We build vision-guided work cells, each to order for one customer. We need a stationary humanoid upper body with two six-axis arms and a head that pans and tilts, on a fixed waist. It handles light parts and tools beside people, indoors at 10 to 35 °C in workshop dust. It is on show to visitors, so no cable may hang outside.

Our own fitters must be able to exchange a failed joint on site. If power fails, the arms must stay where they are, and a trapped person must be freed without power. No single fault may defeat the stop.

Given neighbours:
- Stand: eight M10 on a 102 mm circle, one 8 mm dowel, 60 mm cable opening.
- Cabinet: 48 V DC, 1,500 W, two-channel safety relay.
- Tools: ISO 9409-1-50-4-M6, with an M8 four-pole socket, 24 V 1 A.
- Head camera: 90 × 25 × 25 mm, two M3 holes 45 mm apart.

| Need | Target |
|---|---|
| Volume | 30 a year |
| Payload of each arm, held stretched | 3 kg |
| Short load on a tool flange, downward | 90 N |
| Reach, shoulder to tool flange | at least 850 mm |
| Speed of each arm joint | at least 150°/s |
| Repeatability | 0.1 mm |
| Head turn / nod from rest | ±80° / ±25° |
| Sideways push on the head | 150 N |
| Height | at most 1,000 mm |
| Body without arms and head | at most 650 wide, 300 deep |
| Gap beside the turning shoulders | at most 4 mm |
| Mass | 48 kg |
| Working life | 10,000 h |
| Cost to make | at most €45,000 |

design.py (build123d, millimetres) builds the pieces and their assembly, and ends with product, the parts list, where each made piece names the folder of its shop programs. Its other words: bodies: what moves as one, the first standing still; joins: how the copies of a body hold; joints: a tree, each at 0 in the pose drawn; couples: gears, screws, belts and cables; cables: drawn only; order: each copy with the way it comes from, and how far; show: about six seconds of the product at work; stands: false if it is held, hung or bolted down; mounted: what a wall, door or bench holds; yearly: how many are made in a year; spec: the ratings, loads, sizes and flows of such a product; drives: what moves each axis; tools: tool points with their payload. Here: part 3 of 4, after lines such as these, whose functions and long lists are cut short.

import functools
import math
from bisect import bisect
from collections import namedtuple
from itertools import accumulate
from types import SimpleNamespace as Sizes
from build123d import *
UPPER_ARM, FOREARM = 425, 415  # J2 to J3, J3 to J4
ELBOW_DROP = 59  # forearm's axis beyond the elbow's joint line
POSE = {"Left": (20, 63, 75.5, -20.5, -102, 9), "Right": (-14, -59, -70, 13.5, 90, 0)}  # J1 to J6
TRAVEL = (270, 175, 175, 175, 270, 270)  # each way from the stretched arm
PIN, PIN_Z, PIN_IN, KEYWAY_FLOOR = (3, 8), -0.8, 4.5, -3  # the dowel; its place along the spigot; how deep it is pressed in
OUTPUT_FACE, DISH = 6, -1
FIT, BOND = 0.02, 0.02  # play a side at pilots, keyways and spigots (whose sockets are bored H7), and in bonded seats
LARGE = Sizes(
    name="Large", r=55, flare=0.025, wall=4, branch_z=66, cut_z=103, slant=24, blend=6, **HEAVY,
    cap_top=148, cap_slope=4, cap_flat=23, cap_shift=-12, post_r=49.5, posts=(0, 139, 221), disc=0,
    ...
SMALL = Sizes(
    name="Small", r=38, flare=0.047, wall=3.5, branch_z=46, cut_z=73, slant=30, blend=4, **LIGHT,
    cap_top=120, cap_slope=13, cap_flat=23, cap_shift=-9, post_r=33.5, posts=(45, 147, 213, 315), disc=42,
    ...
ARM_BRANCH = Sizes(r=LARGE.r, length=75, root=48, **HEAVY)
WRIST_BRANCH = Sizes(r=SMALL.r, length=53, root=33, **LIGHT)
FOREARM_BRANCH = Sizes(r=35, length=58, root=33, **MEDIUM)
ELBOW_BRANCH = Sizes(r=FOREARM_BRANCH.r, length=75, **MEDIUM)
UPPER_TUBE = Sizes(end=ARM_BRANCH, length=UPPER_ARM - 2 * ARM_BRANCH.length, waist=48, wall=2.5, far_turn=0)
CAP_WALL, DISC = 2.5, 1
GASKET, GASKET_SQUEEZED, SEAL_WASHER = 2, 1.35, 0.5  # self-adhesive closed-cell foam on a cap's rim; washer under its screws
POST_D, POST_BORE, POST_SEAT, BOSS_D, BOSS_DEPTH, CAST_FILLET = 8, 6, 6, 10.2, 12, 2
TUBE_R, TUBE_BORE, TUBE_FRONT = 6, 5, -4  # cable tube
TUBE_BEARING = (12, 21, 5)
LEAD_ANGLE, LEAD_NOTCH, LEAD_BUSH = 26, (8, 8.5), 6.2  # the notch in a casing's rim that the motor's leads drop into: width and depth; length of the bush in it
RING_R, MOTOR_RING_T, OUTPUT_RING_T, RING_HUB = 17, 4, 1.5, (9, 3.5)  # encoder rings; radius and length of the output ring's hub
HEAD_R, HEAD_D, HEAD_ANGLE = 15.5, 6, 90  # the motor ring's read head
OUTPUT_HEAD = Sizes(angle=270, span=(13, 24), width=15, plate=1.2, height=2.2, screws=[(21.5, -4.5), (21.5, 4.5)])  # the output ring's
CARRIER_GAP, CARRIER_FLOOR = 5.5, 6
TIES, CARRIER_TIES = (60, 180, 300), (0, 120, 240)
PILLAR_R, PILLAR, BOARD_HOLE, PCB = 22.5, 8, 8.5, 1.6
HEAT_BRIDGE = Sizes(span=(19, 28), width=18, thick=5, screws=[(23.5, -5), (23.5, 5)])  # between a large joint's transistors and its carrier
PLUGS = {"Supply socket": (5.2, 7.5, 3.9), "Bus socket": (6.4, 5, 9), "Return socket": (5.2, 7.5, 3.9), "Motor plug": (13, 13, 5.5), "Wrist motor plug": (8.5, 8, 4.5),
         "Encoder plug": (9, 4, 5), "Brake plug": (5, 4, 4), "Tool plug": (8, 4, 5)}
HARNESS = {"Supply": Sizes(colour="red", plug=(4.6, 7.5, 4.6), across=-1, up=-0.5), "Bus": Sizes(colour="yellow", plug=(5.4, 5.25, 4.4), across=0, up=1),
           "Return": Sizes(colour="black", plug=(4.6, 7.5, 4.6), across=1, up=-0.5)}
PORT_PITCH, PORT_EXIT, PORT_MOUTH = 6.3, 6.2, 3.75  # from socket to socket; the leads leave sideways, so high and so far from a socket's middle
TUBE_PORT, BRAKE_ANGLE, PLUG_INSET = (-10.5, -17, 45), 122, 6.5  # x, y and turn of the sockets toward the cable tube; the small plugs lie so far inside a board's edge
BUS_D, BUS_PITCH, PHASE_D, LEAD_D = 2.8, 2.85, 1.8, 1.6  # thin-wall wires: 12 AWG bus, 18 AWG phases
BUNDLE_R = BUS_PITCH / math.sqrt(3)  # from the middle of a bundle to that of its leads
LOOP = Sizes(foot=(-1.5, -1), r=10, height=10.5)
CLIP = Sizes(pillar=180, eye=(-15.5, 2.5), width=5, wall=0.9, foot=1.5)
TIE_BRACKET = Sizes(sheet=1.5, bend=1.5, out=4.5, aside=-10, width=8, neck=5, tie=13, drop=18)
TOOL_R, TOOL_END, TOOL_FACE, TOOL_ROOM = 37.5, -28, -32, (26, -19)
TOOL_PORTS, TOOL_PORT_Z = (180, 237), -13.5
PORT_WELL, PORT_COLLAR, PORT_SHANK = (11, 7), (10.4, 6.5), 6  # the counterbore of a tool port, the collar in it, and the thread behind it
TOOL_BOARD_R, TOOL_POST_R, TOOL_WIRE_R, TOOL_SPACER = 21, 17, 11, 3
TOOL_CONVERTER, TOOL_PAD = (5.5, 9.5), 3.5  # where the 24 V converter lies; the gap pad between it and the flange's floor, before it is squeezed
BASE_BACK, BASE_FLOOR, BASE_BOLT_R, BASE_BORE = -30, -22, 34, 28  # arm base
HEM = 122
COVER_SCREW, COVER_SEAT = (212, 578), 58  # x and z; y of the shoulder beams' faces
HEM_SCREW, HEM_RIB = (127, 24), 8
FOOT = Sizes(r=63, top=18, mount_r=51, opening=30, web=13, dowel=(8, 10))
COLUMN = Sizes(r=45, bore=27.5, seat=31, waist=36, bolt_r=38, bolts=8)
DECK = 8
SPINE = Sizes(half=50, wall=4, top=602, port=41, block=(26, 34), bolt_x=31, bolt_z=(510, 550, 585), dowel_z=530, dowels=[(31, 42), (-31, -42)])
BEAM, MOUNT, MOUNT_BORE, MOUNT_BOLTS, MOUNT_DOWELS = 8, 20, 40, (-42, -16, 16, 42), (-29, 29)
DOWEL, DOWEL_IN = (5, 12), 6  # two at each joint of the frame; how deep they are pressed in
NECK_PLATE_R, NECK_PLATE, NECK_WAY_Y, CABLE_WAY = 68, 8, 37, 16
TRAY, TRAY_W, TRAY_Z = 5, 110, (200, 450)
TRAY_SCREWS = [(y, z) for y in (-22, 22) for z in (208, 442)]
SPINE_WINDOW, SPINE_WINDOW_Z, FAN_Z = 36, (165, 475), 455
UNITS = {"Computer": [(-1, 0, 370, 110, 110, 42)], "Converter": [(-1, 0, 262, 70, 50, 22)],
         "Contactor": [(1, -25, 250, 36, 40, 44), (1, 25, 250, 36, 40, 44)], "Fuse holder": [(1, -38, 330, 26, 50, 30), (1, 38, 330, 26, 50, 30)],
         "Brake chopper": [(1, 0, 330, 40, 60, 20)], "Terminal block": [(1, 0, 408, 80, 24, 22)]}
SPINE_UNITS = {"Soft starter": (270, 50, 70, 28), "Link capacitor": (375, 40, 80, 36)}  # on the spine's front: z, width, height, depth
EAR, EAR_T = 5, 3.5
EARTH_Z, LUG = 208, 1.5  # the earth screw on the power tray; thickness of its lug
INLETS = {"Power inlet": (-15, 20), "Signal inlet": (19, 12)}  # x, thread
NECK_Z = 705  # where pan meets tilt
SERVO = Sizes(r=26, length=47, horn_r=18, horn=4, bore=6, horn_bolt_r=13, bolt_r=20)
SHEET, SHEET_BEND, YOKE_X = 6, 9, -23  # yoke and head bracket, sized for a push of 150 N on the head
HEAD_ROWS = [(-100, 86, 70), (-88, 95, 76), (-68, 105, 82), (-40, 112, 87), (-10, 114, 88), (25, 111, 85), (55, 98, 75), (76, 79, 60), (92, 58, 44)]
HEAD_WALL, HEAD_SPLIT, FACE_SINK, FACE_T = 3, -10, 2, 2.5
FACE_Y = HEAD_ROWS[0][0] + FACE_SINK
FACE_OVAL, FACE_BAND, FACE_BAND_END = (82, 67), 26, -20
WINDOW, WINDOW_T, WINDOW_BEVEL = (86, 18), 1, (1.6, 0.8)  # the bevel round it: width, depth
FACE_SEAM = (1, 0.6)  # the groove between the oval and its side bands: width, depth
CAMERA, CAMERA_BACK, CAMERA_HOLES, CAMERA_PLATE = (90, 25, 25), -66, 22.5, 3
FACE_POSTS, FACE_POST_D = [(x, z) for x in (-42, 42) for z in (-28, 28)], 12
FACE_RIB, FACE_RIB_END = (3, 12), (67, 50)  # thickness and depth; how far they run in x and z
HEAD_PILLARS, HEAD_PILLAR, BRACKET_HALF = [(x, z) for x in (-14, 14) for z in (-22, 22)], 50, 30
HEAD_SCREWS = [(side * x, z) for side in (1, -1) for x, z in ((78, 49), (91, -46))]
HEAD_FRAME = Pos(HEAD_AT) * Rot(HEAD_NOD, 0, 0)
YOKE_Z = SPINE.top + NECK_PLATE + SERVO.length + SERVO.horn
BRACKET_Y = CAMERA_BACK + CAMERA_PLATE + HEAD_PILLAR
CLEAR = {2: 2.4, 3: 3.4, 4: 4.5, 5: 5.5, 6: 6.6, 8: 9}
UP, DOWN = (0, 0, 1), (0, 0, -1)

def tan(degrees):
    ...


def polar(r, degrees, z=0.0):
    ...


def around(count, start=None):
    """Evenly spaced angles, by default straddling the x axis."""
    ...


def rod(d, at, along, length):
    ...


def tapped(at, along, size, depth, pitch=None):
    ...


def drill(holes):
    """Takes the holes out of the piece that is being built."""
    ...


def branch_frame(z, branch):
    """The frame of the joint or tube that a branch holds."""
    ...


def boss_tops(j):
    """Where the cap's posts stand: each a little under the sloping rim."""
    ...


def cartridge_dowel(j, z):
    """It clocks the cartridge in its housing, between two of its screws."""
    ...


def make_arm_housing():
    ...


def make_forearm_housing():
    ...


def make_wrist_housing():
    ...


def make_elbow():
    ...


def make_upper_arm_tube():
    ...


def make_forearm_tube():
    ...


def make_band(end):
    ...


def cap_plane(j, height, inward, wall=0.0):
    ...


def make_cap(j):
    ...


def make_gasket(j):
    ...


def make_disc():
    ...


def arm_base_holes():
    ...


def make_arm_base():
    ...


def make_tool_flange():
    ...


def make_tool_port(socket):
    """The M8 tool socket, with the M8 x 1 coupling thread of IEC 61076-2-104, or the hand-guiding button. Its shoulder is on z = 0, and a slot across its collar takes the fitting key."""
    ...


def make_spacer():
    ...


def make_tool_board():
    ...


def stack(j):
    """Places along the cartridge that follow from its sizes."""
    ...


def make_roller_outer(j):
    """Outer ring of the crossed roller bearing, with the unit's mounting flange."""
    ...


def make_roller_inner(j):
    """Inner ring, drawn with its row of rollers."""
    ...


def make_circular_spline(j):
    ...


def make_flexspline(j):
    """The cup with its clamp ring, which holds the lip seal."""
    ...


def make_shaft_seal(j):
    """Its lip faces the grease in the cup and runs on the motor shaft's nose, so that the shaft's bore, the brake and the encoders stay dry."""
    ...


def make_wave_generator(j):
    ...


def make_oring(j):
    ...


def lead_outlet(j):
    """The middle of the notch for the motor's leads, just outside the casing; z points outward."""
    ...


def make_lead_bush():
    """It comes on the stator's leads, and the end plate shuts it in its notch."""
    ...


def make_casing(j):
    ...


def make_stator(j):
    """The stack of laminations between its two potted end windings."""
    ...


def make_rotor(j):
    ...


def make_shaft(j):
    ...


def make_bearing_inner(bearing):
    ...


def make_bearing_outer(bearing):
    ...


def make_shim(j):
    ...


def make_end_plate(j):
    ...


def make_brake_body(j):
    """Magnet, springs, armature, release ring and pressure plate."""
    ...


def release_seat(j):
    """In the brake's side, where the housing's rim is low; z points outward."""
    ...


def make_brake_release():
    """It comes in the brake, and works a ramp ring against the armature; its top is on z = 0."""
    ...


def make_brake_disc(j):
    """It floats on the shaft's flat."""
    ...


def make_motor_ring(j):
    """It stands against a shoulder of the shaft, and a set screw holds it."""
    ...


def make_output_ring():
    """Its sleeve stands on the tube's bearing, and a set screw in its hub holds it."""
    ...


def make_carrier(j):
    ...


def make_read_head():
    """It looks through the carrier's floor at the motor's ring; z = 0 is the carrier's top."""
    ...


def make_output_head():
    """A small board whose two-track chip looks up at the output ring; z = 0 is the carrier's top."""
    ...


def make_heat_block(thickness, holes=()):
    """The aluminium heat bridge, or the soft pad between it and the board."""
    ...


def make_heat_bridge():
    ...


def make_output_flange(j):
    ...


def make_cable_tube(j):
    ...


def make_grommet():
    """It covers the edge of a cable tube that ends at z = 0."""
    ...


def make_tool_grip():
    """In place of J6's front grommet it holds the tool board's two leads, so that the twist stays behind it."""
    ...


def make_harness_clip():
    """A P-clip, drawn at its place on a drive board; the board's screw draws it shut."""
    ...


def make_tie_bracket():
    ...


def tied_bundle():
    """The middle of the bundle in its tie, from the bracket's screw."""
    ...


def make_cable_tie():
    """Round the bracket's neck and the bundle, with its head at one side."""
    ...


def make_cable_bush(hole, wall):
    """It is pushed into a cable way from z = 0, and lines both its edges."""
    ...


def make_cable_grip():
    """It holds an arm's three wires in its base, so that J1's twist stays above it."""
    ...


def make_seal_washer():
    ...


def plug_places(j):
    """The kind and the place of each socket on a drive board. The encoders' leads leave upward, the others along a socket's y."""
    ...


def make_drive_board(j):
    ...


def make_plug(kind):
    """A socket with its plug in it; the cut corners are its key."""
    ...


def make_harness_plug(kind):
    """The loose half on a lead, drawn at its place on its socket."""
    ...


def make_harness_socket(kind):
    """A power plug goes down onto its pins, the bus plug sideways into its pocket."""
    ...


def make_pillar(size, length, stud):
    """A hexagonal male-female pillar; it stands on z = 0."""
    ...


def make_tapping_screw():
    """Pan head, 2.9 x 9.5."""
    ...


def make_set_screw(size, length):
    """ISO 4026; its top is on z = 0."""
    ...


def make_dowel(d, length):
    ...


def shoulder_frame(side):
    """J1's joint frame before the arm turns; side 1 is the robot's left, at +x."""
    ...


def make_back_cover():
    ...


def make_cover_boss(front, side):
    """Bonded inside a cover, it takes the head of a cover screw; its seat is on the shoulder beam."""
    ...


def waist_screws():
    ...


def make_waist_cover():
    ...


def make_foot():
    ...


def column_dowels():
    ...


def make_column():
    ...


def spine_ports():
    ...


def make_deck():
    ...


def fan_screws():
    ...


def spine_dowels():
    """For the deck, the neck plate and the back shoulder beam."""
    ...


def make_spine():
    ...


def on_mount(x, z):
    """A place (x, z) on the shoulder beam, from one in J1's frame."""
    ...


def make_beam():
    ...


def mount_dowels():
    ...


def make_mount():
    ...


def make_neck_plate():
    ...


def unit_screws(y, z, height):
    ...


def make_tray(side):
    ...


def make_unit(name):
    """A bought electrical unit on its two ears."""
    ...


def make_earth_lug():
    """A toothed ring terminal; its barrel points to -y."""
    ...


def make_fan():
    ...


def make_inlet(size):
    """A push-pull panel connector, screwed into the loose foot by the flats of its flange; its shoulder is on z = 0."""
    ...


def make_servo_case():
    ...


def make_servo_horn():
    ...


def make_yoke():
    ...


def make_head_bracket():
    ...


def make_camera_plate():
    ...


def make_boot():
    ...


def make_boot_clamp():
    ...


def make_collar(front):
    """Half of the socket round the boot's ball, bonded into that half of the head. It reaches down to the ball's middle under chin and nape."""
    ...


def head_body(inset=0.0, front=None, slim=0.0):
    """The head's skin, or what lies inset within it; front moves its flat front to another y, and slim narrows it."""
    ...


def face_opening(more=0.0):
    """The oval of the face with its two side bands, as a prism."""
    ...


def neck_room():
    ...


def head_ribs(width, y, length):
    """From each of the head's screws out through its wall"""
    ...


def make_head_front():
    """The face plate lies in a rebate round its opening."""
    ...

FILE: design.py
def make_head_back():
    room = head_body(HEAD_WALL).split(Plane.XZ.offset(HEAD_WALL - HEAD_ROWS[-1][0]), Keep.TOP).cut(*head_ribs(12, HEAD_SPLIT - 1, 100))
    wells = head_ribs(6.6, 18, 80)  # the screws' wells open outward before their walls get thin
    with BuildPart() as shell:
        add(head_body())
        add(room, mode=Mode.SUBTRACT)
        split(bisect_by=Plane.XZ.offset(-HEAD_SPLIT), keep=Keep.BOTTOM)
        add(neck_room(), mode=Mode.SUBTRACT)
        add([rod(d, (x, HEAD_SPLIT + y, z), (0, 1, 0), 90) for x, z in HEAD_SCREWS for d, y in ((CLEAR[3], 0), (6.4, 2.5))], mode=Mode.SUBTRACT)
        add(wells, mode=Mode.SUBTRACT)
    return shell.part


def window_face(more=0.0):
    with BuildSketch() as window:
        SlotOverall(WINDOW[0] + 2 * more, WINDOW[1] + 2 * more)
    return window.sketch.face()


def make_face_plate():
    """The dark plate with its two side bands."""
    skin, room, outline = head_body(FACE_SINK - 0.5, FACE_Y), head_body(FACE_SINK + FACE_T - 0.5, FACE_Y + FACE_T), face_opening(-0.25)
    recess, sight = (Plane.XZ.offset(-FACE_Y) * window_face(more) for more in (0.2, -1.8))
    bevel = [Plane.XZ.offset(-FACE_Y - depth) * window_face(0.2 + more) for more, depth in ((WINDOW_BEVEL[0], 0), (0, WINDOW_BEVEL[1]))]
    with BuildPart() as plate:
        add(skin)
        add(outline, mode=Mode.INTERSECT)
        add(room, mode=Mode.SUBTRACT)
        add([rod(FACE_POST_D, (x, CAMERA_BACK, z), (0, -1, 0), CAMERA_BACK - FACE_Y - 1) for x, z in FACE_POSTS])
        with BuildSketch(Plane.XZ.offset(-FACE_Y - 1)):  # ribs from post to post and out to the rim
            for x, z in FACE_POSTS:
                with Locations((math.copysign(FACE_RIB_END[0] / 2, x), z)):
                    Rectangle(FACE_RIB_END[0], FACE_RIB[0])
                with Locations((x, (z + math.copysign(FACE_RIB_END[1], z)) / 2)):
                    Rectangle(FACE_RIB[0], FACE_RIB_END[1] - abs(z))
        extrude(amount=-FACE_RIB[1])
        add([rod(2.3, (x, CAMERA_BACK, z), (0, -1, 0), 9) for x, z in FACE_POSTS], mode=Mode.SUBTRACT)
        extrude(recess, WINDOW_T + 0.3, dir=(0, 1, 0), mode=Mode.SUBTRACT)
        extrude(sight, 6, dir=(0, 1, 0), mode=Mode.SUBTRACT)
        loft(bevel, mode=Mode.SUBTRACT)
        with BuildSketch(Plane.XZ.offset(-FACE_Y)):
            Ellipse(FACE_OVAL[0] + FACE_SEAM[0], FACE_OVAL[1] + FACE_SEAM[0])
            Ellipse(*FACE_OVAL, mode=Mode.SUBTRACT)
        extrude(amount=-FACE_SEAM[1], mode=Mode.SUBTRACT)
    return plate.part


def make_window():
    face = window_face()
    with BuildPart() as window:
        extrude(face, WINDOW_T)
    return window.part


def camera_holes():
    return [tapped((x, CAMERA_BACK, 0), (0, -1, 0), 3, 4) for x in (-CAMERA_HOLES, CAMERA_HOLES)]


def make_camera():
    with BuildPart() as camera:
        with BuildSketch(Plane.XZ.offset(-CAMERA_BACK)):
            SlotOverall(*CAMERA[:2])
        extrude(amount=CAMERA[2])
        add([rod(9, (x, CAMERA_BACK - CAMERA[2], 0), (0, 1, 0), 1) for x in (-32, -18, 8, 32)], mode=Mode.SUBTRACT)
        drill(camera_holes())
    return camera.part


# ================================================================ where each copy stands, what holds it, and when it goes in
places, bodies = {}, {"torso": []}
joins, joints, couples, drives, tools, cables = [], [], [], [], [], []
WORLD = Location()


def point(frame, p):
    return (frame * Pos(Vector(p))).position


def heading(frame, way):
    return [round(v, 6) for v in point(frame, way) - frame.position]


def put(piece, place, body, join=None, to=None):
    places.setdefault(piece, []).append(place)
    bodies.setdefault(body, []).append(name := f"{piece}-{len(places[piece])}")
    if join:
        joins.append([name, to, join])
    return name


def first(name):
    return {"put": [name]}


def step(names, frame, way, travel):
    return {"put": [names] if isinstance(names, str) else list(names), "from": heading(frame, way), "travel": travel}


def group(name, steps, frame, way, travel):
    return [{"group": name, "steps": steps}, step("@" + name, frame, way, travel)]


def screwed(size, length, frame, seats, along, body, travel=None):
    """One step: screws whose heads bear at the seats and whose shanks point along."""
    piece = f"Screw M{size}x{length}" if size else "Tapping screw"
    return step([put(piece, frame * Plane(seat, z_dir=-Vector(along)).location, body) for seat in seats], frame, -Vector(along), travel or length + size + 2)

def keyed_spigot(frame, end, body, spigot):
    """One step: the dowel that clocks a coupling; frame is its socket's."""
    return step(put("Dowel 3x8", frame * Plane.YZ.offset(end.r - end.socket - PIN_IN).location * Pos(0, PIN_Z), body, "press", spigot), frame, (1, 0, 0), PIN[1])


def clasp(frame, end, body, on, band):
    """A socket's radial screws, and the band that is stretched over them."""
    steps = [screwed(*end.screw, frame, [polar(end.r - end.seat, a)], -polar(1, a), body, 45) for a in around(end.radial)]
    return steps + [{"put": [put(band, frame, body, "press", on)], "in_place": "opened"}]


def pinned(frame, holes, seat):
    """One step: dowels pressed into holes of the frame that all point the same way."""
    spots = [frame * Plane(hole.at + hole.along * DOWEL_IN, z_dir=-hole.along).location for hole in holes]
    return step([put("Dowel 5x12", spot, "torso", "press", seat) for spot in spots], frame, -holes[0].along, DOWEL[1])


def hinge(name, on, moves, frame, travel=None):
    joints.append({"name": name, "type": "hinge", "on": on, "moves": moves, "at": list(frame.position), "axis": heading(frame, UP), **({"range": travel} if travel else {})})


def lay(d, finish, corners):
    """A cable along straight runs from corner to corner (body, point), each corner as round as the runs allow."""
    spots = [Vector(p) for _, p in corners]
    runs = [b - a for a, b in zip(spots, spots[1:])]
    bends = [0, *(tan(a.get_angle(b) / 2) for a, b in zip(runs, runs[1:])), 0]
    through = [(corners[0][0], spots[0], runs[0])]
    for k in range(1, len(runs)):
        reach = bends[k] * min(8 * d, *(0.98 * runs[n].length / max(bends[n] + bends[n + 1], 1e-6) for n in (k - 1, k)))
        ends = [(-reach, runs[k - 1]), (reach, runs[k])] if reach > 0.5 else [(0, runs[k])]
        through += [(corners[k][0], spots[k] + run.normalized() * by, run) for by, run in ends]
    through.append((corners[-1][0], spots[-1], runs[-1]))
    through = [b for a, b in zip([None, *through], through) if not a or (a[1] - b[1]).length > 1.5 or b is through[-1]]
    cables.append({"d": d, "finish": finish + " rubber", "through": [[body, [round(v, 2) for v in p], [round(v, 4) for v in way.normalized()]] for body, p, way in through]})


def on(body, frame, *points):
    return [(body, point(frame, p)) for p in points]


def on_board(j, key, p):
    """A point of a plug, in its joint's frame."""
    return point(Pos(0, 0, stack(j).board + PCB) * plug_places(j)[key][1], p)


def in_bundle(kind):
    """A lead's place where the three lie side by side."""
    return HARNESS[kind].across * BUS_PITCH


def in_trefoil(kind, up, across):
    """Its place where they lie in a round bundle."""
    return Vector(up) * HARNESS[kind].up * BUNDLE_R + Vector(across) * in_bundle(kind) / 2


def alongside(corners, offset):
    """The corners of a lead that starts at offset from a bundle's, and keeps its place in it round each bend."""
    corners, out = [Vector(p) for p in corners], []
    ways = [(b - a).normalized() for a, b in zip(corners, corners[1:])]
    for corner, before, after in zip(corners, ways[:1] + ways, ways + ways[-1:]):
        offset = offset - before * (offset.dot(before + after) / before.dot(before + after))
        out.append(corner + offset)
    return out


def through_tube(j, frame, body, out, out_body, kind, way=1):
    """From a drive board's plug through the clip, round the loop and down the cable tube, to the output flange."""
    s, (x, y), across, aside = stack(j), LOOP.foot, 2 * LOOP.r, way * in_bundle(kind)
    high, low = (s.board + PCB + z for z in (LOOP.height, PORT_EXIT))
    loop = [(x, y, s.floor), (x, y, high), (x + across, y, high), (x + across, y + across, high), (CLIP.eye[0], y + across, low), (CLIP.eye[0], CLIP.eye[1] - CLIP.width / 2 - 2, low)]
    plug = [on_board(j, ("tube", kind), (0, PORT_MOUTH + run, PORT_EXIT)) for run in (0, 5)]
    return on(body, frame, *plug, *alongside(loop, in_trefoil(kind, (-1, 0, 0), (0, 1, 0)))[::-1]) + on(out_body, out, (0, aside, 12), (0, aside, TUBE_FRONT - 2))


def through_branch(j, frame, body, kind):
    """From a drive board's plug down through the tie beside the motor, and round into the branch."""
    mouth, aside, x, top = on_board(j, ("branch", kind), (0, PORT_MOUTH, PORT_EXIT)), in_bundle(kind), j.drop_x, stack(j).top
    tied = Vector(j.tie_r, 0, top) + tied_bundle() + in_trefoil(kind, (1, 0, 0), (0, 1, 0))
    return on(body, frame, mouth, (x, mouth.Y, mouth.Z), (x, mouth.Y, top + 4), *(tied + Vector(0, 0, z) for z in (4, -4)), (x, aside, j.branch_z + 11), (x, aside, j.branch_z), (x + 10, aside, j.branch_z))


def local_leads(j, frame, body):
    s, outlet, out = stack(j), frame * Rot(0, 0, LEAD_ANGLE), j.casing_r + 7.2
    _, depth, height = PLUGS[j.motor_plug]
    level = s.board + PCB + height / 2
    for aside, colour in ((-2, "blue"), (0, "brown"), (2, "orange")):
        lay(PHASE_D, colour, on(body, outlet, (j.stator_r - 1.5, aside, s.lead), (out - 6, aside, s.lead), (out, aside, s.lead), (out, aside, level), (j.motor_r + depth / 2, aside, level)))
    top, edge, beside = s.board + PCB + PLUGS["Encoder plug"][2], j.board_r - PLUG_INSET, j.board_r + 3.5
    for angle, r in ((HEAD_ANGLE, PILLAR_R + HEAD_D / 2), (OUTPUT_HEAD.angle, OUTPUT_HEAD.span[1])):
        lay(LEAD_D, "grey", on(body, frame * Rot(0, 0, angle), (r, 0, s.top + 1), (beside, 0, s.top + 1), (beside, 0, top + 5.2), (edge, 0, top + 5.2), (edge, 0, top)))
    # The brake's two-core lead leaves beside the motor's, and runs round the carrier and up to its plug
    z, r, (_, depth, height) = (j.plate_end + j.brake_end) / 2, j.casing_r + 2, PLUGS["Brake plug"]
    level, rise = s.board + PCB + height / 2, j.board_r + 4
    round_carrier = [polar(r, a, z + (s.top - 3 - z) * min(1, (a - LEAD_ANGLE) / 24)) for a in range(LEAD_ANGLE + 12, BRAKE_ANGLE - 12, 12)]
    lay(LEAD_D, "red", on(body, frame, *(polar(out, LEAD_ANGLE + 4, z) for out in (j.casing_r, r + 0.5)), *round_carrier,
                          *(polar(rise, BRAKE_ANGLE, high) for high in (s.top - 3, level - 4, level)), polar(edge + depth / 2, BRAKE_ANGLE, level)))


def build_joint(name, j, housing_piece, frame, body, out, out_body, travel, housing_moves, last):
    """One joint in its housing; the last one feeds only the tool board. Gives the housing's copy, the steps that build the joint, and those that close it."""
    s, size, rotor, at = stack(j), j.name, name + " rotor", lambda z: frame * Pos(0, 0, z)
    ring = lambda r, angles, z: [polar(r, a, z) for a in angles]

    def bearing(kind, z, seat, seat_body, shaft, shaft_body, fit="glue"):
        return [put(f"{kind} outer ring", at(z), seat_body, fit, seat), put(f"{kind} inner ring", at(z), shaft_body, "press", shaft)]

    housing = put(housing_piece, frame, body)
    casing, plate, carrier = (put(f"{size} {piece}", frame, body) for piece in ("motor casing", "end plate", "encoder carrier"))
    shaft, flange = put(f"{size} motor shaft", frame, rotor), put(f"{size} output flange", out, out_body)
    tube = put(f"{size} cable tube", out, out_body, "glue", flange)
    stator, magnets = put(f"{size} stator", frame, body, "glue", casing), put(f"{size} rotor", frame, rotor, "glue", shaft)
    flexspline, wave = put(f"{size} flexspline", out, out_body), put(f"{size} wave generator", frame, rotor, "press", shaft)
    outer, inner = put(f"{size} roller outer ring", frame, body), put(f"{size} roller inner ring", out, out_body)
    reducer = [put(f"{size} circular spline", frame, body), outer, inner, flexspline,
               put(f"{size} shaft seal", out * Pos(0, 0, s.seal), out_body, "press", flexspline), wave]
    dowels = [step(put("Dowel 3x8", frame * Pos(cartridge_dowel(j, j.flange[1] - PIN_IN)), body, "press", outer), frame, DOWN, 15),
              step(put("Dowel 3x8", out * Pos(j.out_r, 0, OUTPUT_FACE + PIN_IN - PIN[1]), out_body, "press", inner), out, DOWN, PIN[1])]
    head, output_head, bridge = (at(s.top) * Rot(0, 0, angle) for angle in (HEAD_ANGLE, OUTPUT_HEAD.angle, LEAD_ANGLE))

    def set_screw(length, r, z, holder):
        """Its tip bears on a shaft of radius r."""
        return step(put(f"Set screw M2x{length}", frame * Plane((-r - length, 0, z), z_dir=(-1, 0, 0)).location, holder), frame, (-1, 0, 0), RING_R)

    cooling = []
    if j is LARGE:
        block = put("Heat bridge", bridge, body)
        cooling = [step(block, frame, UP, 8), screwed(3, 10, bridge, [(u, v, -CARRIER_FLOOR) for u, v in HEAT_BRIDGE.screws], UP, body),
                   step(put("Gap pad", bridge * Pos(0, 0, HEAT_BRIDGE.thick), body, "glue", block), frame, UP, 8)]

    cartridge = [
        first(casing),
        step(bearing(f"{size} shaft bearing", s.front, casing, body, shaft, rotor, "press"), frame, UP, 45),
        step([stator, put("Lead bush", frame * lead_outlet(j), body, "press", casing)], frame, UP, 35 + 2 * j.nest),
        *group(name + " shaft", [first(shaft), step(magnets, frame, UP, 60)], frame, UP, 65 + j.nest),
        *group(name + " end plate", [first(plate), step(put(f"{size} shim", at(s.rear + j.bearing[2]), body), frame, DOWN, 10),
                                     step(bearing(f"{size} shaft bearing", s.rear, plate, body, shaft, rotor), frame, DOWN, 10)], frame, UP, 30),
        *group(name + " reducer", [{"put": reducer}, *dowels, step(put(f"{size} O-ring", at(j.gear_end - 0.39 * j.oring[1]), body), frame, UP, 6)], frame, DOWN, 28),
        screwed(3, j.tie_len, frame, ring(j.tie_r, TIES, j.plate_end), DOWN, body),
        step([put(f"{size} brake", frame, body), put(f"{size} brake disc", frame, rotor), put(f"{size} brake release", frame * release_seat(j), body)], frame, UP, 24),
        step(put(f"{size} motor encoder ring", at(s.motor_ring), rotor), frame, UP, 6), set_screw(4, s.nose_r - FIT, s.motor_ring + MOTOR_RING_T / 2, rotor),
        *group(name + " carrier", [first(carrier), step(bearing("Tube bearing", s.floor, carrier, body, tube, out_body), frame, DOWN, 12),
                                   step(put("Encoder read head", head, body), frame, UP, 9), screwed(2, 6, head, [(PILLAR_R, 0, 2)], DOWN, body),
                                   step(put("Output read head", output_head, body), frame, UP, 9), screwed(2, 6, output_head, [(u, v, OUTPUT_HEAD.plate) for u, v in OUTPUT_HEAD.screws], DOWN, body),
                                   *cooling], frame, UP, 10),
        screwed(3, j.carrier_len, frame, ring(j.tie_r, CARRIER_TIES[1:], s.top), DOWN, body)]
    output = [first(flange), step(tube, out, UP, 15), step(put("Tool grip" if last else "Grommet", out * Pos(0, 0, TUBE_FRONT) * Rot(180, 0, 0), out_body, "press", tube), out, DOWN, 7),
              keyed_spigot(out, j, out_body, flange)]
    board = put(j.board, at(s.board), body)
    deck, anchor = at(s.board + PCB), frame * Pos(j.tie_r, 0, s.top)
    sockets = {key: put(kind, deck * place, body, "solder", board) for key, (kind, place) in plug_places(j).items()}
    bracket = put("Tie bracket", anchor, body)
    steps = [
        first(housing),
        *group(name + " cartridge", cartridge, frame, DOWN, s.top + 2),
        screwed(j.bolt, j.bolt_len, frame, ring(j.bolt_r, around(j.bolts, 0), j.flange[0]), UP, body),
        step(bracket, frame, UP, 30), screwed(3, j.carrier_len, anchor, [(0, 0, TIE_BRACKET.sheet)], DOWN, body),
        *group(name + " output", output, frame, DOWN, s.tube_end),
        screwed(j.out_bolt, j.out_len, out, ring(j.out_r, around(j.out_bolts), DISH), UP, out_body),
        step(put("Output encoder ring", at(s.output_ring), out_body), frame, UP, 30), set_screw(3, TUBE_R, s.output_ring + OUTPUT_RING_T + RING_HUB[1] / 2, out_body),
        step(put("Grommet", out * Pos(0, 0, s.tube_end), out_body, "press", tube), frame, UP, 20),
        step([put("Pillar M3x8", frame * Pos(p), body) for p in ring(PILLAR_R, TIES, s.top)], frame, UP, 25),
        *group(name + " board", [first(board), step(sockets.values(), frame, UP, 5)], frame, UP, 20),
        screwed(3, 6, deck, ring(PILLAR_R, [a for a in TIES if a != CLIP.pillar], 0), DOWN, body)]

    # Once the links are joined: the harness is plugged in, clipped and tied
    wiring = []
    for port in ("branch", "tube"):
        seat = lambda kind: deck * plug_places(j)[port, kind][1]
        plug = lambda kind: put(f"{kind} plug", seat(kind), body, "press", sockets[port, kind])
        wiring += [step([plug(kind) for kind in ("Supply", "Return") if (last, port, kind) != (True, "tube", "Supply")], frame, UP, 5), step(plug("Bus"), seat("Bus"), (0, 1, 0), 4.5)]
    wiring += [step(put("Harness clip", deck, body), frame, UP, 12), screwed(3, 8, deck, ring(PILLAR_R, [CLIP.pillar], CLIP.foot), DOWN, body),
               {"put": [put("Cable tie", anchor, body, "tie", bracket)], "in_place": "tied"}]

    cap = put(f"{size} cap", frame, body)
    gasket = put(f"{size} cap gasket", frame * cap_plane(j, 0, 0).offset(-GASKET).location, body, "glue", cap)
    closing = [*wiring, *group(name + " cap", [first(cap), step(gasket, frame, DOWN, 75)], frame, UP, 75),
               step([put("Sealing washer", frame * Pos(p.X, p.Y, p.Z + POST_SEAT), body) for p in boss_tops(j)], frame, UP, 70),
               screwed(3, 12, frame, [p + Vector(0, 0, POST_SEAT + SEAL_WASHER) for p in boss_tops(j)], DOWN, body, 70)]
    if j.disc:
        top = frame * cap_plane(j, 1, 1).location
        closing.append(step(put("Cap disc", top * Pos(0, 0, -DISC), body, "glue", cap), top, UP, 4))

    hinge(name, *((out_body, body) if housing_moves else (body, out_body)), frame, travel)
    hinge(rotor, body, rotor, frame)
    couples.append({"follows": rotor, "drive": name, "ratio": j.ratio if housing_moves else -j.ratio, "between": [wave, flexspline], "unit": True})
    drives.append({"joint": name, "by": [stator, magnets], "rated": j.rated, "peak": j.peak, "speed": 180, "brake": True})
    local_leads(j, frame, body)
    return housing, steps, closing


def build_arm(side_name, side, feeds):
    """One arm on its base. feeds: the corners of its harness's three leads, up to the shoulder."""
    q, link = POSE[side_name], ["torso"] + [f"{side_name} link {k}" for k in range(1, 7)]
    turn, arm_end, wrist_end = (lambda a: Rot(0, 0, a)), branch_frame(LARGE.branch_z, ARM_BRANCH), branch_frame(SMALL.branch_z, WRIST_BRANCH)
    o1 = shoulder_frame(side)
    h1 = o1 * turn(q[0])
    o2 = h1 * arm_end
    h2 = o2 * turn(q[1])
    h3 = h2 * Pos(UPPER_ARM, 0, 0) * turn(180)
    o3 = h3 * turn(180 + q[2])
    h4 = o3 * Plane((FOREARM, 0, SMALL.branch_z - ELBOW_DROP), x_dir=(-1, 0, 0), z_dir=DOWN).location
    o4 = h4 * turn(q[3])
    h5 = o4 * wrist_end.inverse()
    o5 = h5 * turn(180 + q[4])
    h6 = o5 * wrist_end.inverse()
    o6 = h6 * turn(q[5])
    layout = [(LARGE, "Arm housing", h1, link[1], o1, link[0]), (LARGE, "Arm housing", h2, link[2], o2, link[1]), (LARGE, "Arm housing", h3, link[2], o3, link[3]),
              (SMALL, "Forearm housing", h4, link[3], o4, link[4]), (SMALL, "Wrist housing", h5, link[4], o5, link[5]), (SMALL, "Wrist housing", h6, link[5], o6, link[6])]
    housing, built, closing = zip(*(build_joint(f"{side_name} J{k + 1}", *row, [-TRAVEL[k] - q[k], TRAVEL[k] - q[k]], k < 2, k == 5) for k, row in enumerate(layout)))
    label = lambda text: f"{side_name} {text}"

    upper_at, elbow_end, wrist_at = h2 * arm_end, o3 * branch_frame(-ELBOW_DROP, ELBOW_BRANCH), h4 * branch_frame(SMALL.branch_z, FOREARM_BRANCH)
    upper_tube, fore_tube = put("Upper arm tube", upper_at, link[2]), put("Forearm tube", elbow_end, link[3])
    upper = [first(upper_tube), *(keyed_spigot(end, ARM_BRANCH, link[2], upper_tube) for end in (upper_at, h3 * arm_end)),
             *group(label("J2"), built[1], upper_at, DOWN, 12), *clasp(upper_at, ARM_BRANCH, link[2], housing[1], "Upper arm ring"),
             *group(label("J3"), built[2], upper_at, UP, 12), *clasp(h3 * arm_end, ARM_BRANCH, link[2], housing[2], "Upper arm ring")]
    elbow = put("Elbow", o3, link[3])
    fore = [first(fore_tube), *(keyed_spigot(end, FOREARM_BRANCH, link[3], fore_tube) for end in (elbow_end, wrist_at)),
            step(elbow, elbow_end, DOWN, 12), *clasp(elbow_end, ELBOW_BRANCH, link[3], elbow, "Forearm ring"),
            *group(label("J4"), built[3], elbow_end, UP, 12), *clasp(wrist_at, FOREARM_BRANCH, link[3], housing[3], "Forearm ring")]

    tool, board_z = put("Tool flange", o6, link[6]), TOOL_ROOM[1] + TOOL_SPACER
    tool_board, posts = put("Tool board", o6 * Pos(0, 0, board_z), link[6]), [polar(TOOL_POST_R, a) for a in (90, 270)]
    ports = [o6 * Plane(polar(TOOL_R - PORT_WELL[1], a, TOOL_PORT_Z), z_dir=polar(1, a)).location for a in TOOL_PORTS]
    tool_plug = put("Tool plug", o6 * Pos(0, 0, board_z + PCB) * turn(90), link[6], "solder", tool_board)
    flange = [first(tool), step([put("Spacer", o6 * Pos(p.X, p.Y, TOOL_ROOM[1]), link[6]) for p in posts], o6, UP, 25),
              step(put("Tool gap pad", o6 * Pos(*TOOL_CONVERTER, TOOL_ROOM[1]) * turn(90) * Pos(-sum(HEAT_BRIDGE.span) / 2, 0), link[6], "glue", tool), o6, UP, 25),
              *group(label("tool board"), [first(tool_board), step(tool_plug, o6, UP, 4)], o6, UP, 25),
              screwed(2, 8, o6, [(p.X, p.Y, board_z + PCB) for p in posts], DOWN, link[6]),
              *[step(put(piece, port, link[6]), port, UP, 15) for piece, port in zip(("Tool socket", "Guide button"), ports)]]
    tools.append({"on": tool, "at": list(point(o6, (0, 0, TOOL_FACE))), "payload_kg": 3})
    for a in TOOL_PORTS:
        lay(LEAD_D, "grey", on(link[6], o6 * turn(a), (TOOL_R - PORT_WELL[1] - PORT_SHANK, 0, TOOL_PORT_Z + 3), (TOOL_WIRE_R + 6, 0, TOOL_PORT_Z + 4.5), (TOOL_WIRE_R, 0, TOOL_PORT_Z + 4.5), (TOOL_WIRE_R, 0, board_z + PCB)))

    base = put("Arm base", o1, "torso")
    steps = [
        step(base, o1, UP, 25), screwed(6, 20, o1, [h.at for h in arm_base_holes()[:6]], DOWN, "torso"),
        step(put("Cable grip", o1 * Pos(0, 0, BASE_FLOOR), "torso", "press", base), o1, UP, 36),
        *group(label("J1"), built[0], o1, UP, 12), *clasp(o1, ARM_BRANCH, "torso", base, "Large band"),
        *group(label("upper arm"), upper, o2, UP, 12), *clasp(o2, ARM_BRANCH, link[1], housing[0], "Large band"),
        *group(label("forearm"), fore, o3, DOWN, 12), *clasp(o3, ARM_BRANCH, link[3], elbow, "Large band"),
        *group(label("J5"), built[4], o4, DOWN, 12), *clasp(o4, WRIST_BRANCH, link[4], housing[4], "Small band"),
        *group(label("J6"), built[5], o5, DOWN, 12), *clasp(o5, WRIST_BRANCH, link[5], housing[5], "Small band"),
        *group(label("tool"), flange, o6, DOWN, 12), *clasp(o6, WRIST_BRANCH, link[6], tool, "Small band"),
        *(one for joint in closing for one in joint)]

    for kind, feed in zip(HARNESS, feeds):
        aside, colour = in_bundle(kind), HARNESS[kind].colour
        tube = lambda k, way=1: through_tube(*(layout[k][n] for n in (0, 2, 3, 4, 5)), kind, way)
        branch = lambda k: through_branch(*(layout[k][n] for n in (0, 2, 3)), kind)
        lay(BUS_D, colour, feed + on("torso", o1, (0, aside, -190)) + tube(0)[::-1])
        lay(BUS_D, colour, branch(0) + tube(1, -1)[::-1])
        lay(BUS_D, colour, branch(1) + on(link[2], upper_at, (2 * aside, 0, UPPER_TUBE.length / 2)) + branch(2)[::-1])
        lay(BUS_D, colour, tube(2) + on(link[3], o3, (0, aside, -ELBOW_DROP)) + branch(3)[::-1])
        lay(BUS_D, colour, tube(3, -1) + branch(4)[::-1])
        lay(BUS_D, colour, tube(4, -1) + branch(5)[::-1])
        if kind != "Supply":  # the tool board takes only the bus cable and a thin return
            lay(LEAD_D if aside else BUS_D, colour, tube(5) + on(link[6], o6, (0, aside, board_z + PCB + PLUGS["Tool plug"][2])))
    return steps


def build_frame():
    top, spine, column = HEM + DECK, put("Spine", WORLD, "torso"), put("Column", WORLD, "torso")
    toward = lambda holes, way: [hole for hole in holes if hole.along.dot(Vector(way)) < -0.9]
    inlets = [put(name, Pos(x, 0, FOOT.web), "torso") for name, (x, _) in INLETS.items()]
    steps = [
        first(column), *(pinned(WORLD, toward(column_dowels(), way), column) for way in (UP, DOWN)),
        step(put("Deck", Pos(0, 0, HEM), "torso"), WORLD, UP, 10), screwed(6, 20, WORLD, [polar(COLUMN.bolt_r, a, top) for a in around(COLUMN.bolts)], DOWN, "torso"),
        *group("spine", [first(spine), *(pinned(WORLD, toward(spine_dowels(), way), spine) for way in (UP, DOWN, (0, 1, 0)))], WORLD, UP, 10),
        screwed(8, 25, WORLD, [(x, y, HEM) for x, y in spine_ports()], UP, "torso"),
        *group("foot", [first(put("Foot", WORLD, "torso")), step(inlets, WORLD, DOWN, 26)], WORLD, DOWN, 10),
        screwed(6, 20, WORLD, [polar(COLUMN.bolt_r, a, 7) for a in around(COLUMN.bolts)], UP, "torso"),
        step(put("Waist cover", WORLD, "torso"), WORLD, DOWN, HEM + 2), screwed(0, 10, WORLD, [(x, y, HEM + 2.5) for x, y in waist_screws()], DOWN, "torso")]
    for side, piece in ((1, "Power tray"), (-1, "Computer tray")):
        tray = Plane((side * SPINE.half, 0, 0), x_dir=(0, side, 0), z_dir=(side, 0, 0)).location
        steps += [step([put("Spine bush", tray * Pos(0, z), "torso", "press", spine) for z in SPINE_WINDOW_Z], tray, UP, 8),
                  step(put(piece, tray, "torso"), tray, UP, 10), screwed(4, 10, tray, [(y, z, TRAY) for y, z in TRAY_SCREWS], DOWN, "torso")]
        if side > 0:
            steps += [step(put("Earth lug", tray * Pos(0, EARTH_Z, TRAY), "torso"), tray, UP, 10), screwed(4, 6, tray, [(0, EARTH_Z, TRAY + LUG)], DOWN, "torso")]
        for name, spots in UNITS.items():
            for _, y, z, _, height, _ in (spot for spot in spots if spot[0] == side):
                unit = tray * Pos(side * y, z, TRAY)
                steps += [step(put(name, unit, "torso"), tray, UP, 50), screwed(4, 8, unit, [(u, v, EAR_T) for u, v in unit_screws(0, 0, height)], DOWN, "torso")]
    for name, (z, _, height, _) in SPINE_UNITS.items():
        unit = Plane.XZ.offset(SPINE.half).location * Pos(0, z)
        steps += [step(put(name, unit, "torso"), unit, UP, 40), screwed(4, 8, unit, [(u, v, EAR_T) for u, v in unit_screws(0, 0, height)], DOWN, "torso")]
    fan = Plane((0, SPINE.half, FAN_Z), x_dir=(1, 0, 0), z_dir=(0, 1, 0)).location
    steps += [step(put("Fan", fan, "torso"), fan, UP, 10), screwed(3, 14, WORLD, [(x, SPINE.half + 10, z) for x, z in fan_screws()], (0, -1, 0), "torso")]
    mounts = [shoulder_frame(side) * Pos(0, 0, BASE_BACK - MOUNT) * Rot(0, 0, turn) for side, turn in ((1, 0), (-1, 180))]
    for turn in (180, 0):  # the mounts go onto the back beam's dowels, and the front beam is screwed against them
        beam = Rot(0, 0, turn) * Plane.XZ.offset(SPINE.half).location
        steps += [step(put("Shoulder beam", beam, "torso"), beam, UP, 10), screwed(6, 20, beam, [(s * SPINE.bolt_x, z, BEAM) for s in (1, -1) for z in SPINE.bolt_z], DOWN, "torso")]
        for mount in mounts if turn else ():
            block = put("Arm mount", mount, "torso")
            face = step([put("Dowel 5x12", mount * Pos(x, 0, MOUNT - 8), "torso", "press", block) for x in (BASE_BOLT_R, -BASE_BOLT_R)], mount, UP, 12)
            steps += group(block.lower().replace("-", " "), [first(block), face, pinned(mount, mount_dowels(), block)], WORLD, (0, -1, 0), 30)
        steps += [screwed(6, 20, beam, [(s * x, z, BEAM) for s in (1, -1) for x, z in (on_mount(u, BASE_BACK - MOUNT / 2) for u in MOUNT_BOLTS)], DOWN, "torso")]
    return steps


def build_head():
    pan, tilt = Pos(0, 0, SPINE.top + NECK_PLATE), Plane((YOKE_X, 0, NECK_Z), x_dir=(0, 1, 0), z_dir=(1, 0, 0)).location
    horn, head, forward, back = SERVO.length + SERVO.horn, HEAD_FRAME, (0, -1, 0), (0, 1, 0)
    bolts = lambda r, z: [polar(r, a, z) for a in around(4)]
    plate, servos = put("Neck plate", Pos(0, 0, SPINE.top), "torso"), []
    for name, frame, case_body, horn_body, travel in (("Neck pan", pan, "torso", "neck", 90), ("Neck tilt", tilt, "neck", "head", 30)):
        servos.append([put("Neck servo", frame, case_body), put("Neck servo output", frame, horn_body)])
        hinge(name, case_body, horn_body, frame, [-travel, travel])
        drives.append({"joint": name, "by": servos[-1], "rated": 3, "peak": 6, "speed": 90, "brake": False})
    boot, front, face = put("Neck boot", WORLD, "torso", "clamp", plate), put("Head front", head, "head"), put("Face plate", head, "head")
    bracket, rear = put("Head bracket", head, "head"), put("Head back", head, "head")
    joins.append([face, front, "glue"])
    pillars = [head * Plane((x, BRACKET_Y, z), z_dir=forward).location for x, z in HEAD_PILLARS]
    window = head * Plane.XZ.offset(-FACE_Y - 0.3 - WINDOW_T).location
    return [
        *group("pan", [first(plate), step(put("Neck bush", pan * Pos(0, NECK_WAY_Y), "torso", "press", plate), pan, UP, 12),
                       step(servos[0], pan, UP, 10), screwed(3, 14, pan, bolts(SERVO.bolt_r, -NECK_PLATE), UP, "torso")], WORLD, UP, 15),
        screwed(8, 25, pan, [(x, y, 0) for x, y in spine_ports()], DOWN, "torso"),
        step(put("Neck yoke", WORLD, "neck"), WORLD, UP, 10), screwed(3, 12, pan, bolts(SERVO.horn_bolt_r, horn + SHEET), DOWN, "neck"),
        step(servos[1], tilt, UP, 45), screwed(3, 12, tilt, bolts(SERVO.bolt_r, -SHEET), UP, "neck"),
        step(bracket, tilt, UP, 10), screwed(3, 12, tilt, bolts(SERVO.horn_bolt_r, horn + SHEET), DOWN, "head"),
        step(put("Head bush", head * Plane.XZ.offset(-BRACKET_Y).location, "head", "press", bracket), head, forward, 10),
        *group("boot", [first(boot), step(put("Boot clamp", WORLD, "torso", "clamp", boot), WORLD, DOWN, 10)], WORLD, UP, 250),
        step([put("Pillar M3x50", place, "head") for place in pillars], head, forward, 10),
        *group("camera", [first(put("Camera plate", head * Plane.XZ.offset(-CAMERA_BACK - CAMERA_PLATE).location, "head")), step(put("Depth camera", head, "head"), head, forward, 10),
                          screwed(3, 6, head, [(x, CAMERA_BACK + CAMERA_PLATE, 0) for x in (-CAMERA_HOLES, CAMERA_HOLES)], forward, "head")], head, forward, 10),
        screwed(3, 8, head, [(x, CAMERA_BACK, z) for x, z in HEAD_PILLARS], back, "head"),
        *group("face", [first(front), step(face, head, forward, 90), step(put("Camera window", window, "head", "glue", face), head, forward, 8),
                        step(put("Chin collar", WORLD, "head", "glue", front), head, back, 90)], head, forward, 90),
        screwed(0, 10, head, [(x, CAMERA_BACK + CAMERA_PLATE, z) for x, z in FACE_POSTS], forward, "head"),
        *group("nape", [first(rear), step(put("Nape collar", WORLD, "head", "glue", rear), head, forward, 90)], head, back, 90),
        screwed(0, 10, head, [(x, HEAD_SPLIT + 2.5, z) for x, z in HEAD_SCREWS], forward, "head", 60)]


def build_covers():
    steps = []
    for name, frame in (("Back", Rot(0, 0, 180)), ("Chest", WORLD)):
        cover, out = put(f"{name} cover", frame, "torso"), (0, -1, 0)
        fitted = [put(f"{name} {piece} {hand}", frame, "torso", "glue", cover) for piece in ("boss", "lip") for hand in ("left", "right")] + [put("Hem rib", frame * Pos(0, 0, HEM + DECK), "torso", "glue", cover)]
        fitted += [put("Slit insert", frame, "torso", "glue", cover)] if name == "Chest" else []
        steps += [*group(name + " cover", [first(cover), step(fitted, frame, (0, 1, 0), 140)], frame, out, 140),
                  screwed(4, 12, frame, [(s * COVER_SCREW[0], -COVER_SEAT - 5, COVER_SCREW[1]) for s in (1, -1)], (0, 1, 0), "torso", 45),
                  screwed(4, 12, frame, [(s * HEM_SCREW[0], -HEM_SCREW[1], HEM + 4.5) for s in (1, -1)], UP, "torso")]
    return steps

def wire_torso():
    """The cables between the units; gives the three leads of each arm's harness as far as its shoulder."""
    run = lambda *points: on("torso", WORLD, *points)
    face = lambda name: SPINE.half + TRAY + UNITS[name][0][5]
    low, high = SPINE_WINDOW_Z
    (power, _), (signal, _), inlet, block = *INLETS.values(), FOOT.web + 10, face("Terminal block")
    lay(4.5, "red", run((power, -4, inlet), (power, -4, low - 8), (82, -4, low - 8), (82, -25, 205), (82, -25, 230)))
    lay(4.5, "red", run((82, -25, 270), (82, -25, 290), (82, 25, 290), (82, 25, 270)))
    front, (starter, starter_w, starter_h, _), (link, link_w, _, _) = -SPINE.half - 16, *SPINE_UNITS.values()
    lay(4.5, "red", run((86, 25, 230), (86, 25, 212), (118, 25, 212), (118, -50, 212), (100, front, 226), (60, front, starter - 20), (starter_w / 2, front, starter - 20)))
    lay(4.5, "red", run((starter_w / 2, front, starter + 20), (60, front, starter + 20), (118, -56, starter + 50), (118, 25, 380), (118, 25, 408), (block, 25, 408)))
    lay(LEAD_D, "black", run((14, front, starter + starter_h / 2), (14, front, starter + 50), (link_w / 2 + 10, front, starter + 60), (link_w / 2 + 10, front, link - 10), (link_w / 2, front, link - 10)))
    for colour, z in (("red", 413), ("black", 403)):
        lay(4.5, colour, run((block - 3, -40, z), (block - 3, front, z), (link_w / 2, front, z - 8)))
    lay(4.5, "black", run((power, 4, inlet), (power, 4, low - 8), (126, 4, low - 8), (126, 4, 408), (block, 4, 408)))
    lay(4, "green", run((power + 4.5, -7, inlet), (power + 4.5, -8.5, low), (SPINE.half + 12, -8.5, low), (SPINE.half + 12, 0, low + 16), (SPINE.half + TRAY + 3, 0, EARTH_Z - 17)))
    lay(4, "grey", run((66, 12, 396), (66, 12, 360)))
    for side in (1, -1):
        lay(BUS_D, "red", run((70, side * 33, 396), (70, side * 33, 355)))
        lay(LEAD_D, "violet", run((66, side * 48, 355), (66, side * 48, 408), (66, side * 40, 408)))
        lay(3, "white", run((block, side * 10, 402), (112, side * 10, 402), (112, side * 14, 258), (face("Contactor"), side * 14, 258)))
    lay(LEAD_D, "pink", run((face("Contactor"), -14, 244), (110, -14, 244), (110, 14, 244), (face("Contactor"), 14, 244)))
    lay(BUS_D, "violet", run((76, -32, 230), (76, -32, 218), (76, -52, 218), (76, -47, 305)))
    lay(BUS_D, "violet", run((93, -32, 230), (93, -32, 196), (93, 52, 196), (78, 47, 305)))
    lay(BUS_D, "yellow", run((-84, -14, 425), (-84, -14, 450), (-84, -2, high - 4), (72, -2, high - 4), (72, -2, 420)))
    for y in (-3, 3):
        lay(3, "orange", run((signal, y, inlet), (signal, y, low + 8), (70, y, low + 8), (70, y * 5, 205), (70, y * 5, 230)))
        lay(LEAD_D, "pink", run((signal + 3.5, y, inlet), (signal + 3.5, y, low + 4), (76, y, low + 4), (76, y * 4, 205), (76, y * 4, 230)))
    lay(4, "grey", run((power - 5, 0, inlet), (power - 5, 0, low), (-68, 0, low), (-68, 22, 212), (-68, 22, 237)))
    lay(4, "grey", run((-64, 22, 287), (-64, 22, 315)))
    lay(4, "blue", run((signal - 3, 0, inlet), (signal - 3, 0, low + 8), (-84, 0, low + 8), (-84, -22, 260), (-84, -22, 315)))
    for x, z, colour in ((-70, FAN_Z + 1, "black"), (-74, FAN_Z + 5, "red")):
        lay(LEAD_D, colour, run((x, 45, 425), (x, 45, z - 1), (x, 56, z), (-20, 56, z)))
    neck, way = SPINE.top + NECK_PLATE, NECK_WAY_Y
    lay(3, "grey", run((66, 20, 420), (66, 20, 450), (66, 9, high - 9), (0, 9, high - 9), (0, way, 560), (0, way, neck + 22), (0, SERVO.r, neck + 22)))
    lay(3, "yellow", run((-66, 20, 425), (-66, 20, 450), (-66, 9, high - 9), (-4, 9, high - 9), (-4, way, 560), (-4, way, neck + 32), (-4, SERVO.r - 0.3, neck + 32)))
    lay(3, "grey", run((4, SERVO.r - 0.3, neck + 12), (4, way, neck + 12), (4, way, 570), (2, 0, 570), (2, 0, neck)) + on("neck", WORLD, (2, 0, YOKE_Z + 7), (2, 38, YOKE_Z + 26), (2, 38, NECK_Z), (2, SERVO.r, NECK_Z)))
    lay(3, "black", run((-76, 0, 425), (-76, 0, high + 8), (-2, 0, high + 8), (-2, 0, neck)) + on("neck", WORLD, (-2, 0, YOKE_Z + 7), (-2, 38, YOKE_Z + 26), (-2, 38, NECK_Z + 10))
        + on("head", HEAD_FRAME, (0, 18, -58), (0, 34, -25), (0, 34, 0), (0, CAMERA_BACK, 0)))
    feeds = {}
    for side, y, x in ((1, 33, 104), (-1, -33, 108)):
        over = lambda y, z: [(side * 96, y, z)] if side < 0 else []
        feeds[side] = [run((70, y, 305), (70, y, 295), (x, y, 295), (x, y, 440), (x, -6, high + 2), *over(-6, high + 2)),
                       run((72, -28 * side, 420), (72, -28 * side, 445), (86, -2, high + 4 - 7 * side), *over(-2, high + 11)),
                       run((68, -14 * side, 420), (68, -14 * side, 445), (72, 4, high + 2), *over(4, high + 2))]
    return feeds


feeds = wire_torso()
order = [*group("frame", build_frame(), WORLD, UP, 10)[:1], first("@frame"), *build_head(), *build_arm("Left", 1, feeds[1]), *build_arm("Right", -1, feeds[-1]), *build_covers()]
SCREWS = sorted({tuple(map(int, name[7:].split("x"))) for name in places if name.startswith("Screw M")})


def copies(name, piece):
    return [piece.moved(place) for place in places[name]]


if __name__ == "__main__":
    assembly = Compound(children=[
        *copies("Spine", make_spine()),  # Spine
        *copies("Column", make_column()),  # Column
        *copies("Deck", make_deck()),  # Deck
        *copies("Foot", make_foot()),  # Foot
        *copies("Power inlet", make_inlet(INLETS["Power inlet"][1])),  # Power inlet
        *copies("Signal inlet", make_inlet(INLETS["Signal inlet"][1])),  # Signal inlet
        *copies("Waist cover", make_waist_cover()),  # Waist cover
        *copies("Tapping screw", make_tapping_screw()),  # Tapping screw
        *copies("Spine bush", make_cable_bush(SPINE_WINDOW, SPINE.wall)),  # Spine bush
        *copies("Power tray", make_tray(1)),  # Power tray
        *copies("Earth lug", make_earth_lug()),  # Earth lug
        *copies("Contactor", make_unit("Contactor")),  # Contactor
        *copies("Fuse holder", make_unit("Fuse holder")),  # Fuse holder
        *copies("Brake chopper", make_unit("Brake chopper")),  # Brake chopper
        *copies("Terminal block", make_unit("Terminal block")),  # Terminal block
        *copies("Soft starter", make_unit("Soft starter")),  # Soft starter
        *copies("Link capacitor", make_unit("Link capacitor")),  # Link capacitor
        *copies("Computer tray", make_tray(-1)),  # Computer tray
        *copies("Computer", make_unit("Computer")),  # Computer
        *copies("Converter", make_unit("Converter")),  # Converter
        *copies("Fan", make_fan()),  # Fan
        *copies("Shoulder beam", make_beam()),  # Shoulder beam
        *copies("Arm mount", make_mount()),  # Arm mount
        *copies("Dowel 5x12", make_dowel(*DOWEL)),  # Dowel 5x12
        *copies("Neck plate", make_neck_plate()),  # Neck plate
        *copies("Neck servo", make_servo_case()),  # Neck servo
        *copies("Neck servo output", make_servo_horn()),  # Neck servo output
        *copies("Neck boot", make_boot()),  # Neck boot
        *copies("Head front", make_head_front()),  # Head front
        *copies("Face plate", make_face_plate()),  # Face plate
        *copies("Head bracket", make_head_bracket()),  # Head bracket
        *copies("Neck bush", make_cable_bush(CABLE_WAY, NECK_PLATE)),  # Neck bush
        *copies("Neck yoke", make_yoke()),  # Neck yoke
        *copies("Head bush", make_cable_bush(CABLE_WAY, SHEET)),  # Head bush
        *copies("Boot clamp", make_boot_clamp()),  # Boot clamp
        *copies("Pillar M3x50", make_pillar(3, HEAD_PILLAR, 5)),  # Pillar M3x50
        *copies("Camera plate", make_camera_plate()),  # Camera plate
        *copies("Depth camera", make_camera()),  # Depth camera
        *copies("Camera window", make_window()),  # Camera window
        *copies("Head back", make_head_back()),  # Head back
        *copies("Chin collar", make_collar(True)),  # Chin collar
        *copies("Nape collar", make_collar(False)),  # Nape collar
        *copies("Arm housing", make_arm_housing()),  # Arm housing
        *copies("Large motor casing", make_casing(LARGE)),  # Large motor casing
        *copies("Large end plate", make_end_plate(LARGE)),  # Large end plate
        *copies("Large encoder carrier", make_carrier(LARGE)),  # Large encoder carrier
        *copies("Large motor shaft", make_shaft(LARGE)),  # Large motor shaft
        *copies("Large output flange", make_output_flange(LARGE)),  # Large output flange
        *copies("Large cable tube", make_cable_tube(LARGE)),  # Large cable tube
        *copies("Large stator", make_stator(LARGE)),  # Large stator
        *copies("Large rotor", make_rotor(LARGE)),  # Large rotor
        *copies("Large flexspline", make_flexspline(LARGE)),  # Large flexspline
        *copies("Large shaft seal", make_shaft_seal(LARGE)),  # Large shaft seal
        *copies("Large wave generator", make_wave_generator(LARGE)),  # Large wave generator
        *copies("Large circular spline", make_circular_spline(LARGE)),  # Large circular spline
        *copies("Large roller outer ring", make_roller_outer(LARGE)),  # Large roller outer ring
        *copies("Large roller inner ring", make_roller_inner(LARGE)),  # Large roller inner ring
        *copies("Lead bush", make_lead_bush()),  # Lead bush
        *copies("Large shaft bearing outer ring", make_bearing_outer(LARGE.bearing)),  # Large shaft bearing outer ring
        *copies("Large shaft bearing inner ring", make_bearing_inner(LARGE.bearing)),  # Large shaft bearing inner ring
        *copies("Large shim", make_shim(LARGE)),  # Large shim
        *copies("Large O-ring", make_oring(LARGE)),  # Large O-ring
        *copies("Large brake", make_brake_body(LARGE)),  # Large brake
        *copies("Large brake disc", make_brake_disc(LARGE)),  # Large brake disc
        *copies("Large brake release", make_brake_release()),  # Large brake release
        *copies("Large motor encoder ring", make_motor_ring(LARGE)),  # Large motor encoder ring
        *copies("Tube bearing outer ring", make_bearing_outer(TUBE_BEARING)),  # Tube bearing outer ring
        *copies("Tube bearing inner ring", make_bearing_inner(TUBE_BEARING)),  # Tube bearing inner ring
        *copies("Encoder read head", make_read_head()),  # Encoder read head
        *copies("Output read head", make_output_head()),  # Output read head
        *copies("Heat bridge", make_heat_bridge()),  # Heat bridge
        *copies("Gap pad", make_heat_block(PILLAR - HEAT_BRIDGE.thick)),  # Gap pad
        *copies("Set screw M2x3", make_set_screw(2, 3)),  # Set screw M2x3
        *copies("Set screw M2x4", make_set_screw(2, 4)),  # Set screw M2x4
        *copies("Grommet", make_grommet()),  # Grommet
        *copies("Dowel 3x8", make_dowel(*PIN)),  # Dowel 3x8
        *copies("Drive board", make_drive_board(LARGE)),  # Drive board
        *copies("Supply socket", make_harness_socket("Supply")),  # Supply socket
        *copies("Return socket", make_harness_socket("Return")),  # Return socket
        *copies("Bus socket", make_harness_socket("Bus")),  # Bus socket
        *copies("Supply plug", make_harness_plug("Supply")),  # Supply plug
        *copies("Return plug", make_harness_plug("Return")),  # Return plug
        *copies("Bus plug", make_harness_plug("Bus")),  # Bus plug
        *copies("Harness clip", make_harness_clip()),  # Harness clip
        *copies("Tie bracket", make_tie_bracket()),  # Tie bracket
        *copies("Cable tie", make_cable_tie()),  # Cable tie
        *copies("Motor plug", make_plug("Motor plug")),  # Motor plug
        *copies("Encoder plug", make_plug("Encoder plug")),  # Encoder plug
        *copies("Brake plug", make_plug("Brake plug")),  # Brake plug
        *copies("Output encoder ring", make_output_ring()),  # Output encoder ring
        *copies("Pillar M3x8", make_pillar(3, PILLAR, 5)),  # Pillar M3x8
        *copies("Large cap", make_cap(LARGE)),  # Large cap
        *copies("Large cap gasket", make_gasket(LARGE)),  # Large cap gasket
        *copies("Sealing washer", make_seal_washer()),  # Sealing washer
        *copies("Forearm housing", make_forearm_housing()),  # Forearm housing
        *copies("Small motor casing", make_casing(SMALL)),  # Small motor casing
        *copies("Small end plate", make_end_plate(SMALL)),  # Small end plate
        *copies("Small encoder carrier", make_carrier(SMALL)),  # Small encoder carrier
        *copies("Small motor shaft", make_shaft(SMALL)),  # Small motor shaft
        *copies("Small output flange", make_output_flange(SMALL)),  # Small output flange
        *copies("Small cable tube", make_cable_tube(SMALL)),  # Small cable tube
        *copies("Small stator", make_stator(SMALL)),  # Small stator
        *copies("Small rotor", make_rotor(SMALL)),  # Small rotor
        *copies("Small flexspline", make_flexspline(SMALL)),  # Small flexspline
        *copies("Small shaft seal", make_shaft_seal(SMALL)),  # Small shaft seal
        *copies("Small wave generator", make_wave_generator(SMALL)),  # Small wave generator
        *copies("Small circular spline", make_circular_spline(SMALL)),  # Small circular spline
        *copies("Small roller outer ring", make_roller_outer(SMALL)),  # Small roller outer ring
        *copies("Small roller inner ring", make_roller_inner(SMALL)),  # Small roller inner ring
        *copies("Small shaft bearing outer ring", make_bearing_outer(SMALL.bearing)),  # Small shaft bearing outer ring
        *copies("Small shaft bearing inner ring", make_bearing_inner(SMALL.bearing)),  # Small shaft bearing inner ring
        *copies("Small shim", make_shim(SMALL)),  # Small shim
        *copies("Small O-ring", make_oring(SMALL)),  # Small O-ring
        *copies("Small brake", make_brake_body(SMALL)),  # Small brake
        *copies("Small brake disc", make_brake_disc(SMALL)),  # Small brake disc
        *copies("Small brake release", make_brake_release()),  # Small brake release
        *copies("Small motor encoder ring", make_motor_ring(SMALL)),  # Small motor encoder ring
        *copies("Wrist drive board", make_drive_board(SMALL)),  # Wrist drive board
        *copies("Wrist motor plug", make_plug("Wrist motor plug")),  # Wrist motor plug
        *copies("Small cap", make_cap(SMALL)),  # Small cap
        *copies("Small cap gasket", make_gasket(SMALL)),  # Small cap gasket
        *copies("Cap disc", make_disc()),  # Cap disc
        *copies("Wrist housing", make_wrist_housing()),  # Wrist housing
        *copies("Upper arm tube", make_upper_arm_tube()),  # Upper arm tube
        *copies("Upper arm ring", make_band(ARM_BRANCH)),  # Upper arm ring
        *copies("Elbow", make_elbow()),  # Elbow
        *copies("Forearm tube", make_forearm_tube()),  # Forearm tube
        *copies("Forearm ring", make_band(FOREARM_BRANCH)),  # Forearm ring
        *copies("Tool flange", make_tool_flange()),  # Tool flange
        *copies("Tool board", make_tool_board()),  # Tool board
        *copies("Tool plug", make_plug("Tool plug")),  # Tool plug
        *copies("Spacer", make_spacer()),  # Spacer
        *copies("Tool gap pad", make_heat_block(TOOL_PAD)),  # Tool gap pad
        *copies("Tool grip", make_tool_grip()),  # Tool grip
        *copies("Tool socket", make_tool_port(True)),  # Tool socket
        *copies("Guide button", make_tool_port(False)),  # Guide button
        *copies("Arm base", make_arm_base()),  # Arm base
        *copies("Cable grip", make_cable_grip()),  # Cable grip
        *copies("Large band", make_band(ARM_BRANCH)),  # Large band
        *copies("Small band", make_band(WRIST_BRANCH)),  # Small band
        *copies("Back cover", make_back_cover()),  # Back cover
        *copies("Back boss left", make_cover_boss(False, 1)),  # Back boss left
        *copies("Back boss right", make_cover_boss(False, -1)),  # Back boss right
